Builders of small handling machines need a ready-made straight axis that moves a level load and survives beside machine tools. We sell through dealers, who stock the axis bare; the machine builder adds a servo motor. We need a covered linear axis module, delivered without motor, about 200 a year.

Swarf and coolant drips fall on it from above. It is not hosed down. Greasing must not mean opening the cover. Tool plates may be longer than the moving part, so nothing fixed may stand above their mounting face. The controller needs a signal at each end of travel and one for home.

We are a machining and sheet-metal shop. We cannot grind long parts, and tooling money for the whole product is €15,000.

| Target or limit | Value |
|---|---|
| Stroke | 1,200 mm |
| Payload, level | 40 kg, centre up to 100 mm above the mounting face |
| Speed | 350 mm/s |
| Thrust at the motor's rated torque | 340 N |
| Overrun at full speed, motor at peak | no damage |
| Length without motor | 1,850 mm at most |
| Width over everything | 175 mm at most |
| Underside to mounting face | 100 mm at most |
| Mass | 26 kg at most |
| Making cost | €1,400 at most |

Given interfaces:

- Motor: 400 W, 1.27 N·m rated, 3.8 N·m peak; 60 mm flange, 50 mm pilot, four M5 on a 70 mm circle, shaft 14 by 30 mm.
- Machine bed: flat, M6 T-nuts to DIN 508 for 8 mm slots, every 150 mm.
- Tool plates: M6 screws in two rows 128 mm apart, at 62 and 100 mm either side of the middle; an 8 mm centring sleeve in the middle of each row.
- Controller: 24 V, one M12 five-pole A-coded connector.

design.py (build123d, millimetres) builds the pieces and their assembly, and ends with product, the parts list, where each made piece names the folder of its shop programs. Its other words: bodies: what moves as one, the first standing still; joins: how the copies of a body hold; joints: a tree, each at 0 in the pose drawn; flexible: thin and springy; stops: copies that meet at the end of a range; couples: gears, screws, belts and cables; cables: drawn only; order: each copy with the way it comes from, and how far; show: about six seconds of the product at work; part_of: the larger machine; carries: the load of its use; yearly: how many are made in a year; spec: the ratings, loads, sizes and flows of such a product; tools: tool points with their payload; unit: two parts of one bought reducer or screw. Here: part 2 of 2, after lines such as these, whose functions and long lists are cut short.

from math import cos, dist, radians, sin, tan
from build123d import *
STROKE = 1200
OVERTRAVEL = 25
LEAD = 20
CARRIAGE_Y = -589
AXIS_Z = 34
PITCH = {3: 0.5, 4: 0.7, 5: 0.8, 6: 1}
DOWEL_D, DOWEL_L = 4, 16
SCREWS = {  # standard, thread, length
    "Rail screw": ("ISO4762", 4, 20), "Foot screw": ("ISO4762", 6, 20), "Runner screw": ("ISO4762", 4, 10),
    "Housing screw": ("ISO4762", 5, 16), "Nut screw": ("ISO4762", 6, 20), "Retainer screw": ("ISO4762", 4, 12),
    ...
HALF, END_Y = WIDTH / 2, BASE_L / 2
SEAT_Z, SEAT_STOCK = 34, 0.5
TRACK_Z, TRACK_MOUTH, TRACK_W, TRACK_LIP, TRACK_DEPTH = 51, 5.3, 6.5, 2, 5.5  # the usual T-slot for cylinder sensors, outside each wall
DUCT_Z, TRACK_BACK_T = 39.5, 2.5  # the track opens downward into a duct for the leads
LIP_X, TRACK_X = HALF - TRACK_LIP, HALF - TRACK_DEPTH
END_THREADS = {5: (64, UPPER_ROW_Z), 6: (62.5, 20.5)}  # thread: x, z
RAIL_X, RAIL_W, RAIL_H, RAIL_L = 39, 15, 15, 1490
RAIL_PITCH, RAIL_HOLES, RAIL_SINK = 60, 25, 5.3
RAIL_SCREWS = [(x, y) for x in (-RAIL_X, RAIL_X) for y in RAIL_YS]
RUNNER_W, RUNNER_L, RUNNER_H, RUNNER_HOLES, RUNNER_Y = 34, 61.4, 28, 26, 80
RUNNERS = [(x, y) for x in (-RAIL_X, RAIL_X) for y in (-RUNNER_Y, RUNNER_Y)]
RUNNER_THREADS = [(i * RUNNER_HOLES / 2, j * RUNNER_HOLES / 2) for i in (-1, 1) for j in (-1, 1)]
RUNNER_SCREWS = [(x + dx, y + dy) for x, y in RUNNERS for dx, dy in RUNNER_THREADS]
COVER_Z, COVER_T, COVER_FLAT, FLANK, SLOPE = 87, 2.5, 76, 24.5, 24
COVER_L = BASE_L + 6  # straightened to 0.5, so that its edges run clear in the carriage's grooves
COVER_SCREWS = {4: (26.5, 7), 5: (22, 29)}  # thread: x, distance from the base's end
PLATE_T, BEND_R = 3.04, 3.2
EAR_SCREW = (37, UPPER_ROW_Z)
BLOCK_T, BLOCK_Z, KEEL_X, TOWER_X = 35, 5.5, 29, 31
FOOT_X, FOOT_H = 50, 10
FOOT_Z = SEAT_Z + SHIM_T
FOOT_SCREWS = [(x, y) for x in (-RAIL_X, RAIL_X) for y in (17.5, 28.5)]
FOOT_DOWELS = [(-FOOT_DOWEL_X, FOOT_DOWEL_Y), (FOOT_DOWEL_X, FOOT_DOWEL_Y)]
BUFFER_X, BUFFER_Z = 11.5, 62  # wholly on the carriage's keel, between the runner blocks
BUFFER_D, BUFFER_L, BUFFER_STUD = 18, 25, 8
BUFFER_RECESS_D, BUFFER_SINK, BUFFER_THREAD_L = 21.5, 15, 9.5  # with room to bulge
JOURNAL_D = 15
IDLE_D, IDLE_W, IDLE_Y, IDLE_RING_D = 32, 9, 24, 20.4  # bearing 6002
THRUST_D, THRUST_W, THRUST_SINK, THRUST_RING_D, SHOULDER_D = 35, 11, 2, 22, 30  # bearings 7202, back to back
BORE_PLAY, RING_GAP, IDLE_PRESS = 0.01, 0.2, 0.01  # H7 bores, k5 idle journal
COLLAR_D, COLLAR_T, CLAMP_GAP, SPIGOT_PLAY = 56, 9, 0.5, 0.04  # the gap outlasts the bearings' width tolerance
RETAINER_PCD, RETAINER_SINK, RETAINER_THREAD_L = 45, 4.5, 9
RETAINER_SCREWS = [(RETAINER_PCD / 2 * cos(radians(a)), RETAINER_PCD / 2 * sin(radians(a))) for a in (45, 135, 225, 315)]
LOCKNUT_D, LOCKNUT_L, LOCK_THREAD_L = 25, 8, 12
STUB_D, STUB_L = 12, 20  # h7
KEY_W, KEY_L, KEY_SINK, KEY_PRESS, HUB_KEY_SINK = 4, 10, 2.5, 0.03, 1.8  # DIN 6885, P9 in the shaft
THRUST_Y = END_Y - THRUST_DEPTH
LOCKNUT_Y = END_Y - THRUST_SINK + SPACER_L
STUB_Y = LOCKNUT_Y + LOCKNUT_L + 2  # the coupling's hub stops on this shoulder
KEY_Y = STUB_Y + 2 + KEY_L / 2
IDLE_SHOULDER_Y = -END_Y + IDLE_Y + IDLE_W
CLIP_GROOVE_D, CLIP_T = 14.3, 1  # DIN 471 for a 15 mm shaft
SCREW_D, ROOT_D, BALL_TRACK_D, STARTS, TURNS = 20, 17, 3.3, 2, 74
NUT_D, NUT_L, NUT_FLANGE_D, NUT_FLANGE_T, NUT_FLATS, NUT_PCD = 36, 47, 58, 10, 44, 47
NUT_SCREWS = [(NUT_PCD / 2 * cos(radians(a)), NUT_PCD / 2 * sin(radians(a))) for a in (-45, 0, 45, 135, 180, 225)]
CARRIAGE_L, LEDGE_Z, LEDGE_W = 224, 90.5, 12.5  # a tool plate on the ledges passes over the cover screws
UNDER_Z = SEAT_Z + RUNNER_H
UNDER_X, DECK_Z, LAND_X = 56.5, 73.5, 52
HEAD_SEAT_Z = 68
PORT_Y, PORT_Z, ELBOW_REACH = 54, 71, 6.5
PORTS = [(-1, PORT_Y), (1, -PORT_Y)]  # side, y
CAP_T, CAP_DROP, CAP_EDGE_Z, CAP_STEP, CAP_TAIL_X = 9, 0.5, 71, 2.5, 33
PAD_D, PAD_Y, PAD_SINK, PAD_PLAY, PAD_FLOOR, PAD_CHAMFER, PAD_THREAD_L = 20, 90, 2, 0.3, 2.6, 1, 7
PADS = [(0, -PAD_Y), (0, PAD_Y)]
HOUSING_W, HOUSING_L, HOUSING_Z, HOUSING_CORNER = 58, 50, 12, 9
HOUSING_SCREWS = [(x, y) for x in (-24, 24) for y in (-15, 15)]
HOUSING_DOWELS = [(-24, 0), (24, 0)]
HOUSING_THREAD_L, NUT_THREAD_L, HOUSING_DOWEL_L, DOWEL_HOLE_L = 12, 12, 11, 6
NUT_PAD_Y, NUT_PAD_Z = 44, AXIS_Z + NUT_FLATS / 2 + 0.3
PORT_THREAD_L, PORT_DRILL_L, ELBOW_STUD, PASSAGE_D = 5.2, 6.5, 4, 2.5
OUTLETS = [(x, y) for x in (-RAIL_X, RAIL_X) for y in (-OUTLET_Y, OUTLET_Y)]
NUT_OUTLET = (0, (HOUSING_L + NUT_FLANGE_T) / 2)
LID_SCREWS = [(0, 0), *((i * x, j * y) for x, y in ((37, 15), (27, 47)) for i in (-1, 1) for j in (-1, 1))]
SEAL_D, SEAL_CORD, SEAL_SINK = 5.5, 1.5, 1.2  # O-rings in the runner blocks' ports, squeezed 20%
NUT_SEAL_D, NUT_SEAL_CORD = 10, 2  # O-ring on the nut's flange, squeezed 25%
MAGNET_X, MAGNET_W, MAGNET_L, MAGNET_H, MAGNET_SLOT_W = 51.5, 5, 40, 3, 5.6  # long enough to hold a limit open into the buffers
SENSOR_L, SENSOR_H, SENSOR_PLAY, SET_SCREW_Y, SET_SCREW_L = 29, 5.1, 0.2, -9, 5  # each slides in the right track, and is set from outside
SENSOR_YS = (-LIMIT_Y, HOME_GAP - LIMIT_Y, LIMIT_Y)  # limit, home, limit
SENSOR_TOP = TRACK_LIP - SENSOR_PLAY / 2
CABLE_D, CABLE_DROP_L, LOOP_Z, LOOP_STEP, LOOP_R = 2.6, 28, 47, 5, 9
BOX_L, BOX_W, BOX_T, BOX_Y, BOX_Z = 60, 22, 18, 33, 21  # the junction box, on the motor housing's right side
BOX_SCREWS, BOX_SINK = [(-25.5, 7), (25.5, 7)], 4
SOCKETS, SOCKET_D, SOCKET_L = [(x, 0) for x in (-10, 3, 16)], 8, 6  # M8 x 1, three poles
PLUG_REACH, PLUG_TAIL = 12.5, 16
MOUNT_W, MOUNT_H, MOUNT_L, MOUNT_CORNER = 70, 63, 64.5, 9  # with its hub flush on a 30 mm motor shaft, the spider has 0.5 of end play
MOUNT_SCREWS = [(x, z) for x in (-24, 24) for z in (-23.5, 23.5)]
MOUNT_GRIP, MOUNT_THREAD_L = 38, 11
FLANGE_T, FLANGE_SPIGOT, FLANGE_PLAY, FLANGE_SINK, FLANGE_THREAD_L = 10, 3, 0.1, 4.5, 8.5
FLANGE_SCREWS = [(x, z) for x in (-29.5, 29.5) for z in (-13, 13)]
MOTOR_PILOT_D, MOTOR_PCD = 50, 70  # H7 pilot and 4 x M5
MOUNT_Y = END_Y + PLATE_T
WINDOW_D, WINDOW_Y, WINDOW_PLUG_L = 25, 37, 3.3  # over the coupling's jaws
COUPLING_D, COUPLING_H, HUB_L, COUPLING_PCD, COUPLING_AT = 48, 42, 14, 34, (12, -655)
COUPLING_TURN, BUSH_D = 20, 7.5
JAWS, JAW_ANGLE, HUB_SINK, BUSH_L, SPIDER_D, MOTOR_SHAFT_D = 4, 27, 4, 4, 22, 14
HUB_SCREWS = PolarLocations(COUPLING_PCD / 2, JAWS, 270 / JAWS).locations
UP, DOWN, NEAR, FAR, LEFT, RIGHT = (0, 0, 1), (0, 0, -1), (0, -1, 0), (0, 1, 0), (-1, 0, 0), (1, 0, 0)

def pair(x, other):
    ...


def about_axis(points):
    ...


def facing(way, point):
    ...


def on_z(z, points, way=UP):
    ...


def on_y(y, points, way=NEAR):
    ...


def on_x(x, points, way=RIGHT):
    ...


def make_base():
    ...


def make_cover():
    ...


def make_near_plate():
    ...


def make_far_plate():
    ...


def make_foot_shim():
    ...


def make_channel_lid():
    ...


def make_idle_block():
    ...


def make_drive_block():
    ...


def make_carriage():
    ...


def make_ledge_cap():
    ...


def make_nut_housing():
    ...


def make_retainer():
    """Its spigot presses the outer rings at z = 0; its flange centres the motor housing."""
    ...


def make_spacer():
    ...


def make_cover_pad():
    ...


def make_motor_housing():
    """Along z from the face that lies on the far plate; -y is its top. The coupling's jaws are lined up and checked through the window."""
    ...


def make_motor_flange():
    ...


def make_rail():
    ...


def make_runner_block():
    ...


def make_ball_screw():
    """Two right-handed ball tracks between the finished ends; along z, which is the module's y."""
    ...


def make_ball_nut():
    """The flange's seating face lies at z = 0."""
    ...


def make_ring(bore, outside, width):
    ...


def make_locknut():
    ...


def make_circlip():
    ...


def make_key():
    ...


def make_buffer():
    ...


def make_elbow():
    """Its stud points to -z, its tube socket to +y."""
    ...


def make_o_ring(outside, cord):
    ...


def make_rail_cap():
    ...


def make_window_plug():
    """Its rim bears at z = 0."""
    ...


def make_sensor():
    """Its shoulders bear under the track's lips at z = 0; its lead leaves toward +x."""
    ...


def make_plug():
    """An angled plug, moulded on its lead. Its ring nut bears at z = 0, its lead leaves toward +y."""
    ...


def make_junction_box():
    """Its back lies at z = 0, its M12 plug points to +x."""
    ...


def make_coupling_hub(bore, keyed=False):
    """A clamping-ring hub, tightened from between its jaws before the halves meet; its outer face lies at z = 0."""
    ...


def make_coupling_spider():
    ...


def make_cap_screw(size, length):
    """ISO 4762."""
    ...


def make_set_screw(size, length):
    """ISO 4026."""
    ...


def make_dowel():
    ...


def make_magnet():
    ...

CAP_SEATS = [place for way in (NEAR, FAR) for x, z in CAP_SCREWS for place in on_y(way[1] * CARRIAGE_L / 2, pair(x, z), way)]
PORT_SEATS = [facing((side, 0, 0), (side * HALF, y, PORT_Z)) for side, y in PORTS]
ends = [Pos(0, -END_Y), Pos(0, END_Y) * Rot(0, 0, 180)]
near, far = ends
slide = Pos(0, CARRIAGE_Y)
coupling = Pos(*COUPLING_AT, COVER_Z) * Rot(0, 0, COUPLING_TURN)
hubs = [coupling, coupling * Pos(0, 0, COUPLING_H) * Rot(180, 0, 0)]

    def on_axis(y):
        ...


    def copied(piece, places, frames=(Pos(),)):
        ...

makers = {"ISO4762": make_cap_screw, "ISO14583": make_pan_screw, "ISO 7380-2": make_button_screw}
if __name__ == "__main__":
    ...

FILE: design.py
    screw = {name: makers[standard](size, length) for name, (standard, size, length) in SCREWS.items()}
    thrust_places = [on_axis(THRUST_Y), on_axis(THRUST_Y + THRUST_W)]
    cap_places = [Pos(0, end * (CARRIAGE_L + CAP_T) / 2) * Rot(0, 0, turn) for end in (-1, 1) for turn in (0, 180)]
    sensor_places = on_x(LIP_X, [(y, TRACK_Z) for y in SENSOR_YS])
    junction = facing(RIGHT, (MOUNT_W / 2, MOUNT_Y + BOX_Y, BOX_Z))
    assembly = Compound(children=[
        Pos() * make_base(),  # Base-1
        Pos() * make_cover(),  # Cover-1
        near * make_near_plate(),  # Near plate-1
        far * make_far_plate(),  # Far plate-1
        near * make_idle_block(),  # Idle block-1
        far * make_drive_block(),  # Drive block-1
        *copied(make_rail(), on_z(SEAT_Z, pair(RAIL_X, 0))),  # Rail
        *copied(screw["Rail screw"], on_z(SEAT_Z + RAIL_H - RAIL_SINK, RAIL_SCREWS)),  # Rail screw
        *copied(make_rail_cap(), on_z(SEAT_Z + RAIL_H, RAIL_SCREWS)),  # Rail cap
        *copied(make_foot_shim(), [Pos(0, 0, SEAT_Z), Pos(0, 0, FOOT_Z) * Rot(0, 180, 0)], ends),  # Foot shim
        *copied(screw["Foot screw"], on_z(SEAT_Z + FOOT_H, FOOT_SCREWS), ends),  # Foot screw
        *copied(make_dowel(), on_z(SEAT_Z - DOWEL_L / 2, FOOT_DOWELS), ends),  # Foot dowel
        *copied(make_buffer(), on_y(BLOCK_T - BUFFER_SINK, pair(BUFFER_X, BUFFER_Z), FAR), ends),  # Buffer
        *copied(screw["Lower plate screw"], on_y(-PLATE_T, pair(*END_THREADS[6])), ends),  # Lower plate screw
        *copied(screw["Outer plate screw"], on_y(-PLATE_T, pair(*END_THREADS[5])), ends),  # Outer plate screw
        *copied(screw["Inner plate screw"], on_y(-PLATE_T, pair(*EAR_SCREW)), ends),  # Inner plate screw
        *copied(screw["Small cover screw"], on_z(COVER_Z, pair(*COVER_SCREWS[4])), ends),  # Small cover screw
        *copied(screw["Large cover screw"], on_z(COVER_Z, pair(*COVER_SCREWS[5])), ends),  # Large cover screw
        on_axis(0) * make_ball_screw(),  # Ball screw-1
        *copied(make_ring(JOURNAL_D, THRUST_RING_D, THRUST_W), thrust_places),  # Thrust bearing inner ring
        *copied(make_ring(THRUST_RING_D + RING_GAP, THRUST_D, THRUST_W), thrust_places),  # Thrust bearing outer ring
        on_axis(END_Y - THRUST_SINK) * make_retainer(),  # Retainer-1
        *copied(screw["Retainer screw"], on_y(END_Y + CLAMP_GAP + COLLAR_T - RETAINER_SINK, about_axis(RETAINER_SCREWS), FAR)),  # Retainer screw
        on_axis(END_Y - THRUST_SINK) * make_spacer(),  # Spacer-1
        on_axis(LOCKNUT_Y) * make_locknut(),  # Locknut-1
        Pos(0, KEY_Y, AXIS_Z + STUB_D / 2 - KEY_SINK) * make_key(),  # Key-1
        on_axis(IDLE_SHOULDER_Y - IDLE_W) * make_ring(JOURNAL_D, IDLE_RING_D, IDLE_W),  # Idle bearing inner ring-1
        on_axis(IDLE_SHOULDER_Y - IDLE_W) * make_ring(IDLE_RING_D + RING_GAP, IDLE_D, IDLE_W),  # Idle bearing outer ring-1
        on_axis(IDLE_SHOULDER_Y - IDLE_W - CLIP_T) * make_circlip(),  # Circlip-1
        on_axis(MOUNT_Y) * make_motor_housing(),  # Motor housing-1
        *copied(screw["Motor housing screw"], on_y(MOUNT_Y + MOUNT_GRIP, about_axis(MOUNT_SCREWS), FAR)),  # Motor housing screw
        on_axis(MOUNT_Y + MOUNT_L) * make_motor_flange(),  # Motor flange-1
        *copied(screw["Motor flange screw"], on_y(MOUNT_Y + MOUNT_L + FLANGE_T - FLANGE_SINK, about_axis(FLANGE_SCREWS), FAR)),  # Motor flange screw
        Pos(0, MOUNT_Y + WINDOW_Y, AXIS_Z + MOUNT_H / 2) * make_window_plug(),  # Window plug-1
        *copied(make_sensor(), sensor_places[::2]),  # Limit sensor
        sensor_places[1] * make_sensor(),  # Home sensor-1
        *copied(make_set_screw(3, SET_SCREW_L), [Pos(SET_SCREW_Y, 0, TRACK_X + SET_SCREW_L - LIP_X)], sensor_places),  # Sensor screw
        junction * make_junction_box(),  # Junction box-1
        *copied(screw["Junction box screw"], on_z(BOX_T - BOX_SINK, BOX_SCREWS), [junction]),  # Junction box screw
        *copied(make_plug(), on_z(BOX_T, SOCKETS), [junction]),  # Sensor plug
        slide * make_carriage(),  # Carriage-1
        *copied(make_runner_block(), on_z(SEAT_Z, RUNNERS), [slide]),  # Runner block
        *copied(screw["Runner screw"], on_z(HEAD_SEAT_Z, RUNNER_SCREWS), [slide]),  # Runner screw
        slide * make_nut_housing(),  # Nut housing-1
        *copied(screw["Housing screw"], on_z(HEAD_SEAT_Z, HOUSING_SCREWS), [slide]),  # Housing screw
        *copied(make_dowel(), on_z(UNDER_Z - HOUSING_DOWEL_L, HOUSING_DOWELS), [slide]),  # Housing dowel
        slide * on_axis(HOUSING_L / 2) * make_ball_nut(),  # Ball nut-1
        *copied(screw["Nut screw"], on_y(HOUSING_L / 2 + NUT_FLANGE_T, about_axis(NUT_SCREWS), FAR), [slide]),  # Nut screw
        *copied(make_o_ring(SEAL_D, SEAL_CORD), on_z(UNDER_Z - SEAL_SINK / 2, OUTLETS), [slide]),  # Grease seal
        slide * Pos(*NUT_OUTLET, (AXIS_Z + NUT_FLATS / 2 + NUT_PAD_Z + SEAL_SINK) / 2) * make_o_ring(NUT_SEAL_D, NUT_SEAL_CORD),  # Nut seal-1
        slide * Pos(0, 0, DECK_Z) * make_channel_lid(),  # Channel lid-1
        *copied(screw["Channel lid screw"], on_z(DECK_Z + PLATE_T, LID_SCREWS), [slide]),  # Channel lid screw
        *copied(make_ledge_cap(), cap_places, [slide]),  # Ledge cap
        *copied(screw["Ledge cap screw"], [place * Pos(0, 0, CAP_T) for place in CAP_SEATS], [slide]),  # Ledge cap screw
        *copied(make_elbow(), [place * Rot(0, 0, 90 - 90 * side) for place, (side, _) in zip(PORT_SEATS, PORTS)], [slide]),  # Grease elbow
        *copied(make_cover_pad(), on_z(DECK_Z - PAD_SINK, PADS), [slide]),  # Cover pad
        *copied(screw["Pad screw"], on_z(DECK_Z - PAD_SINK + PAD_FLOOR, PADS), [slide]),  # Pad screw
        slide * Pos(MAGNET_X, 0, UNDER_Z) * make_magnet(),  # Magnet-1
        hubs[0] * make_coupling_hub(STUB_D, keyed=True),  # Coupling screw hub-1
        hubs[1] * make_coupling_hub(MOTOR_SHAFT_D),  # Coupling motor hub-1
        coupling * Pos(0, 0, HUB_L) * make_coupling_spider(),  # Coupling spider-1
        *copied(make_cap_screw(4, HUB_L - HUB_SINK), [Pos(0, 0, HUB_L - HUB_SINK) * place for place in HUB_SCREWS], hubs),  # Coupling clamp screw
        *copied(make_ring(4, BUSH_D, BUSH_L), HUB_SCREWS, hubs),  # Coupling thread bush
    ])


def named(piece, count=1, first=1):
    return [f"{piece}-{k}" for k in range(first, first + count)]


def put(copies, way=None, travel=None):
    return {"put": copies, "from": way, "travel": travel} if way else {"put": copies}


def thread(male, d, pitch, z0, z1, x=0, y=0):
    return {"male": male, "d": d, "pitch": pitch, "from": [x, y, z0], "to": [x, y, z1]}


def made(folder, material, finish):
    return {"folder": folder, "material": material, "finish": finish}


def bought_screw(standard, size, length):
    if standard == "ISO4762":
        return {"bought": f"ISO4762 M{size}x{length}", "finish": "blackened steel"}
    name = f"ISO14583 M{size}x{length} hexalobular pan head screw" if standard == "ISO14583" else f"flanged button head screw M{size}x{length}, {standard}"
    return {"bought": name, "material": "steel", "finish": "zinc steel", "threads": [thread(True, size, PITCH[size], 0, -length)]}


def sensor_lead(k):
    """From a sensor down into the duct, out through the far plate's notch, and in a loop to its plug. The longest lead lies lowest."""
    start, x, z = SENSOR_YS[k] + SENSOR_L / 2, (TRACK_X + LIP_X) / 2, DUCT_Z + (k + 0.5) * CABLE_D + 0.05
    plug_x, plug_y = MOUNT_W / 2 + BOX_T + PLUG_REACH, MOUNT_Y + BOX_Y + SOCKETS[k][0]
    way = [(x, start, TRACK_Z), (x, start + CABLE_DROP_L, z), (x, MOUNT_Y, z), (plug_x, plug_y - LOOP_R, LOOP_Z + k * LOOP_STEP)]
    return {"d": CABLE_D, "finish": "black rubber", "through": [*(["frame", point, FAR] for point in way), ["frame", (plug_x, plug_y, BOX_Z + PLUG_TAIL), DOWN]]}


def grease_way(port, outlet, z):
    side, y = port
    return {"of": "grease", "in": [side * (HALF + 1), CARRIAGE_Y + y, PORT_Z], "out": [outlet[0], CARRIAGE_Y + outlet[1], z], "bore": 1.5}


PROFILE, BAR, SHEET = "aluminium 6063-T6", "aluminium 6061-T6", "aluminium 5052-H32"
CLEAR_ANODISED, BLACK_ANODISED = "#dde1de anodised aluminium", "#121216 anodised aluminium"
BALL_SCREW = "ball screw 20 x 20 with preloaded flange nut, M6 grease port in the flange, rolled, class 7, ends finished"
THRUST_BEARING = "angular contact ball bearing 7202 B 2RS, 15 x 35 x 11, for paired mounting"
COUPLING = "jaw coupling 48 x 42 with clamping-ring hubs, bores 12 with keyway and 14, 12 N m"
SENSOR = "magnetic field sensor for T-slots, Hall, 24 V 10 mA, PNP normally {}, with LED and three-core lead"
SENSOR_THREAD = thread(False, 3, PITCH[3], SENSOR_TOP, SENSOR_TOP - SENSOR_H, SET_SCREW_Y)
COUPLING_COPIES = ["Coupling screw hub-1", "Coupling motor hub-1", "Coupling spider-1", *named("Coupling clamp screw", 2 * JAWS), *named("Coupling thread bush", 2 * JAWS)]
TRAVEL = [-STROKE / 2 - OVERTRAVEL - CARRIAGE_Y, STROKE / 2 + OVERTRAVEL - CARRIAGE_Y]
FEED = -LEAD / 360  # mm a degree, right-handed

product = {
    "name": "Covered ball-screw linear axis module, 1,200 mm stroke, bare axis without motor",
    "yearly": 200,
    "pieces": {
        "Base": made("base", PROFILE, CLEAR_ANODISED),
        "Cover": made("cover", PROFILE, CLEAR_ANODISED),
        "Carriage": made("carriage", PROFILE, CLEAR_ANODISED),
        "Near plate": made("near_plate", SHEET, BLACK_ANODISED),
        "Far plate": made("far_plate", SHEET, BLACK_ANODISED),
        "Idle block": made("idle_block", BAR, BLACK_ANODISED),
        "Drive block": made("drive_block", BAR, BLACK_ANODISED),
        "Nut housing": made("nut_housing", BAR, CLEAR_ANODISED),
        "Motor housing": made("motor_housing", BAR, BLACK_ANODISED),
        "Motor flange": made("motor_flange", BAR, BLACK_ANODISED),
        "Channel lid": made("channel_lid", SHEET, "aluminium"),
        "Foot shim": made("foot_shim", "stainless steel 304", "stainless steel"),
        "Retainer": made("retainer", "steel C45", "blackened steel"),
        "Spacer": made("spacer", "steel C45", "blackened steel"),
        "Ledge cap": made("ledge_cap", "acetal (POM)", "black plastic"),
        "Cover pad": made("cover_pad", "acetal (POM)", "white plastic"),
        "Rail": {"bought": f"profile guide rail, size 15, class H, {RAIL_L} long", "material": "steel", "finish": "steel", "grams": 2160},
        "Rail cap": {"bought": "plastic cap for the M4 counterbore of a guide rail", "material": "acetal (POM)", "finish": "#2f7d4a plastic"},
        "Runner block": {"bought": "ball runner block for profile guide rail, size 15, class H, sealed, top grease port in the return cap", "material": "steel", "finish": "steel", "grams": 180,
                         "threads": [thread(False, 4, PITCH[4], RUNNER_H, RUNNER_H - 5, x, y) for x, y in RUNNER_THREADS]},
        "Ball screw": {"bought": BALL_SCREW, "material": "steel", "finish": "steel", "grams": 3510, "threads": [thread(True, JOURNAL_D, 1, STUB_Y, STUB_Y - LOCK_THREAD_L)]},
        "Ball nut": {"bought": BALL_SCREW, "material": "steel", "finish": "steel", "grams": 360},
        "Thrust bearing inner ring": {"bought": THRUST_BEARING, "material": "steel", "finish": "steel", "grams": 15},
        "Thrust bearing outer ring": {"bought": THRUST_BEARING, "material": "steel", "finish": "steel", "grams": 30},
        "Idle bearing inner ring": {"bought": "BEARING 6002"},
        "Idle bearing outer ring": {"bought": "BEARING 6002"},
        "Locknut": {"bought": "slotted precision locknut M15 x 1, self-locking", "material": "steel", "finish": "blackened steel", "grams": 18, "threads": [thread(False, JOURNAL_D, 1, 0, LOCKNUT_L)]},
        "Circlip": {"bought": "circlip DIN 471 15 x 1", "material": "spring steel", "finish": "blackened steel", "flexible": True},
        "Key": {"bought": "parallel key DIN 6885 A 4 x 4 x 10", "material": "steel", "finish": "steel"},
        "Buffer": {"bought": f"polyurethane buffer {BUFFER_D} x {BUFFER_L}, 90 Shore A, with M5 stud", "material": "TPU", "finish": "#c9962e plastic", "grams": 11,
                   "threads": [thread(True, 5, PITCH[5], 0, -BUFFER_STUD)]},
        "Grease elbow": {"bought": "push-in swivel elbow M5 for 3 mm tube, 10 bar", "material": "brass", "finish": "black plastic", "grams": 3, "threads": [thread(True, 5, PITCH[5], 0, -ELBOW_STUD)]},
        "Grease seal": {"bought": f"ORING {SEAL_D - 2 * SEAL_CORD}x{SEAL_CORD}", "material": "rubber NBR"},
        "Nut seal": {"bought": f"ORING {NUT_SEAL_D - 2 * NUT_SEAL_CORD}x{NUT_SEAL_CORD}", "material": "rubber NBR"},
        "Window plug": {"bought": f"ribbed push-in plug for a {WINDOW_D} mm hole", "material": "LDPE", "finish": "black plastic"},
        "Limit sensor": {"bought": SENSOR.format("closed"), "material": "PA6", "finish": "#2d5fa8 plastic", "grams": 2, "threads": [SENSOR_THREAD]},
        "Home sensor": {"bought": SENSOR.format("open"), "material": "PA6", "finish": "#2d5fa8 plastic", "grams": 2, "threads": [SENSOR_THREAD]},
        "Sensor screw": {"bought": f"ISO4026 M3x{SET_SCREW_L}"},
        "Sensor plug": {"bought": "angled plug M8 x 1 with knurled ring nut, 3 poles, 30 V 3 A, moulded on the sensor's lead", "material": "brass", "finish": "black plastic", "grams": 5,
                        "threads": [thread(True, SOCKET_D, 1, 0, -SOCKET_L)]},
        "Junction box": {"bought": "passive junction box, three M8 3-pole sockets to one M12 5-pole plug, 30 V 2 A", "material": "PBT-GF30", "finish": "dark grey plastic", "grams": 45,
                         "threads": [thread(False, SOCKET_D, 1, BOX_T, BOX_T - SOCKET_L - 1, x, y) for x, y in SOCKETS]},
        "Magnet": {"bought": f"neodymium bar magnet {MAGNET_L} x {MAGNET_W} x {MAGNET_H}, N42, magnetised through its thickness", "material": "steel", "finish": "chrome", "grams": 4.5},
        "Foot dowel": {"bought": f"ISO2338 {DOWEL_D}x{DOWEL_L}"},
        "Housing dowel": {"bought": f"ISO2338 {DOWEL_D}x{DOWEL_L}"},
        "Coupling screw hub": {"bought": COUPLING, "material": "aluminium", "finish": "#2b2d38 anodised aluminium", "grams": 72},
        "Coupling motor hub": {"bought": COUPLING, "material": "aluminium", "finish": "#2b2d38 anodised aluminium", "grams": 70},
        "Coupling spider": {"bought": COUPLING, "material": "TPU", "finish": "#2c3c70 plastic", "grams": 12},
        "Coupling clamp screw": {"bought": COUPLING, "material": "steel", "finish": "zinc steel", "grams": 2},
        "Coupling thread bush": {"bought": COUPLING, "material": "steel", "finish": "zinc steel", "grams": 1},
        **{name: bought_screw(*sizes) for name, sizes in SCREWS.items()},
    },
    "bodies": {
        "frame": ["Base-1"],
        "carriage": ["Carriage-1", *named("Runner block", 4), *named("Runner screw", 16), "Nut housing-1", *named("Housing screw", 4), *named("Housing dowel", 2),
                     "Ball nut-1", *named("Nut screw", 6), *named("Ledge cap", 4), *named("Ledge cap screw", 8), *named("Grease elbow", 2),
                     *named("Cover pad", 2), *named("Pad screw", 2), *named("Grease seal", 4), "Nut seal-1", "Channel lid-1", *named("Channel lid screw", len(LID_SCREWS)), "Magnet-1"],
        "spindle": ["Ball screw-1", *named("Thrust bearing inner ring", 2), "Idle bearing inner ring-1", "Spacer-1", "Locknut-1", "Key-1", "Circlip-1"],
    },
    # Screws, buffer studs and grease fittings go in with medium thread locker, which also seals the grease ways' threads
    "joins": [
        *([dowel, "Base-1", "press"] for dowel in named("Foot dowel", 4)),
        *([dowel, "Nut housing-1", "press"] for dowel in named("Housing dowel", 2)),
        ["Key-1", "Ball screw-1", "press"],
        ["Idle bearing inner ring-1", "Ball screw-1", "press"],
        ["Circlip-1", "Ball screw-1", "snap"],
        *([cap, f"Rail-{k // RAIL_HOLES + 1}", "press"] for k, cap in enumerate(named("Rail cap", len(RAIL_SCREWS)))),
        ["Window plug-1", "Motor housing-1", "press"],
        ["Magnet-1", "Carriage-1", "glue"],
        ["Coupling screw hub-1", "Cover-1", "rests"],
    ],
    "joints": [
        {"name": "travel", "type": "slide", "on": "frame", "moves": "carriage", "at": [0, CARRIAGE_Y, UNDER_Z], "axis": FAR, "range": TRAVEL},
        {"name": "input shaft", "type": "hinge", "on": "frame", "moves": "spindle", "at": [0, THRUST_Y + THRUST_W, AXIS_Z], "axis": FAR, "range": sorted(y / FEED for y in TRAVEL)},
    ],
    "stops": [
        {"joint": "travel", "at": TRAVEL[0], "between": ["Carriage-1", "Buffer-1"]},
        {"joint": "travel", "at": TRAVEL[1], "between": ["Carriage-1", "Buffer-3"]},
    ],
    "couples": [{"follows": "travel", "drive": "input shaft", "ratio": FEED, "between": ["Ball nut-1", "Ball screw-1"], "unit": True}],
    "part_of": "handling machine",  # a bare axis without drives: its builder adds the motor
    "tools": [{"on": "Carriage-1", "at": [0, CARRIAGE_Y, LEDGE_Z], "payload_kg": 40}],
    # One rail: 24 V DC, 30 mA, fused in the user's controller, on pins 1 (plus) and 3 (0 V) of the junction box's M12 plug.
    # Each sensor's three-core lead takes both from its own M8 socket, and returns its signal: near limit to pin 2, home to pin 5, far limit to pin 4.
    # Motor, encoder, brake and stop circuit are the user's, and are wired straight to the cabinet; a serrated nut in a side slot earths the base.
    "cables": [sensor_lead(k) for k in range(len(SENSOR_YS))],
    "order": [
        put(["Base-1"]),
        put(named("Rail", 2), UP, 40),
        put(named("Rail screw", len(RAIL_SCREWS)), UP, 50),
        put(named("Rail cap", len(RAIL_SCREWS)), UP, 25),
        put(["Runner block-2", "Runner block-4"], NEAR, 320),
        put(["Runner block-1", "Runner block-3"], NEAR, 160),
        put(named("Foot dowel", 4), UP, 45),
        put(named("Foot shim", 4), UP, 40),
        {"group": "fixed bearing", "steps": [
            put(["Drive block-1"]),
            put(["Thrust bearing inner ring-1", "Thrust bearing outer ring-1"], FAR, 30),
            put(["Thrust bearing inner ring-2", "Thrust bearing outer ring-2"], FAR, 30),
            put(["Retainer-1"], FAR, 15),
            put(named("Retainer screw", 4), FAR, 25),
            put(named("Buffer", 2, 3), NEAR, 30)]},
        {"group": "screw drive", "steps": [
            put(["Ball screw-1", "Ball nut-1"]),
            put(["Nut housing-1"], NEAR, 210),
            put(named("Nut screw", 6), FAR, 30),
            put(named("Housing dowel", 2), UP, 15),
            put(["@fixed bearing"], FAR, 85),
            put(["Spacer-1"], FAR, 45),
            put(["Locknut-1"], FAR, 35),
            put(["Key-1"], UP, 15),
            put(["Idle bearing inner ring-1", "Idle bearing outer ring-1"], NEAR, 20),
            put(["Circlip-1"], NEAR, 10),
            put(["Idle block-1"], NEAR, 25),
            put(named("Buffer", 2), FAR, 30)]},
        put(["@screw drive"], UP, 80),
        {"group": "table", "steps": [
            put(["Carriage-1"]),
            put(named("Cover pad", 2), UP, 15),
            put(named("Pad screw", 2), UP, 30),
            put(["Magnet-1"], DOWN, 15),
            put(["Nut seal-1"], DOWN, 10),  # stuck in its recess with grease
            put(named("Ledge cap", 2), NEAR, 10),
            put(named("Ledge cap screw", 4), NEAR, 25),
            put(named("Ledge cap", 2, 3), FAR, 10),
            put(named("Ledge cap screw", 4, 5), FAR, 25),
            put(["Grease elbow-1"], LEFT, 10),
            put(["Grease elbow-2"], RIGHT, 10)]},
        put(named("Grease seal", 4), UP, 10),
        put(["@table"], UP, 55),
        put(named("Runner screw", 8), UP, 35),
        put(named("Runner screw", 8, 9), UP, 35),  # the right blocks, after a run over the whole stroke
        put(named("Housing screw", 4), UP, 40),
        put(["Channel lid-1"], UP, 25),
        put(named("Channel lid screw", len(LID_SCREWS)), UP, 30),
        put(named("Foot screw", 8), UP, 65),  # each block is tightened with the carriage run up near it
        put(["Near plate-1"], NEAR, 20),
        put([*named("Lower plate screw", 2), *named("Outer plate screw", 2), *named("Inner plate screw", 2)], NEAR, 25),
        put(["Far plate-1"], FAR, 60),
        put([*named("Lower plate screw", 2, 3), *named("Outer plate screw", 2, 3), *named("Inner plate screw", 2, 3)], FAR, 60),
        put(["Motor housing-1"], FAR, 45),
        put(named("Motor housing screw", 4), FAR, 90),
        put(["Motor flange-1"], FAR, 10),
        put(named("Motor flange screw", 4), FAR, 25),
        put(["Window plug-1"], UP, 10),
        put(["Junction box-1"], FAR, 80),
        put(named("Junction box screw", 2), RIGHT, 45),
        *(put([sensor], FAR, MOUNT_Y + SENSOR_L - y) for sensor, y in zip(("Limit sensor-1", "Home sensor-1", "Limit sensor-2"), SENSOR_YS)),
        put(named("Sensor screw", 3), RIGHT, 10),
        put(named("Sensor plug", 3), RIGHT, 25),
        put(["Cover-1"], NEAR, COVER_L + 10),
        put([*named("Small cover screw", 4), *named("Large cover screw", 4)], UP, 20),
        put(COUPLING_COPIES, UP, 10),
    ],
    "show": [
        {"move": {"input shaft": (STROKE / 2 - CARRIAGE_Y) / FEED}, "seconds": 3.2},
        {"move": {"input shaft": -CARRIAGE_Y / FEED}, "seconds": 1.7},
        {"move": {"input shaft": 0}, "seconds": 1.6},
    ],
    "carries": [{"on": ["Carriage-1"], "newtons": 400}],
    "spec": {
        "grams": 23610,
        "volts": 24,
        "mates": [["Motor flange-1", f"PCD {MOTOR_PCD}"], ["Carriage-1", "M6"]],
        "work": [{"drive": "input shaft", "by": "motor", "out": "travel", "travel": STROKE, "newtons": 340, "rated": 1270}],  # the user's 400 W servo
        "loads": [{"joint": "input shaft", "newton_metres": 3.8}, {"on": "Carriage-1", "newtons": 1100, "way": FAR}],  # that servo's peak
        "flows": [*(grease_way(PORTS[1], outlet, UNDER_Z - 3) for outlet in OUTLETS), grease_way(PORTS[0], NUT_OUTLET, AXIS_Z + SCREW_D / 2 + 3)],
    },
}
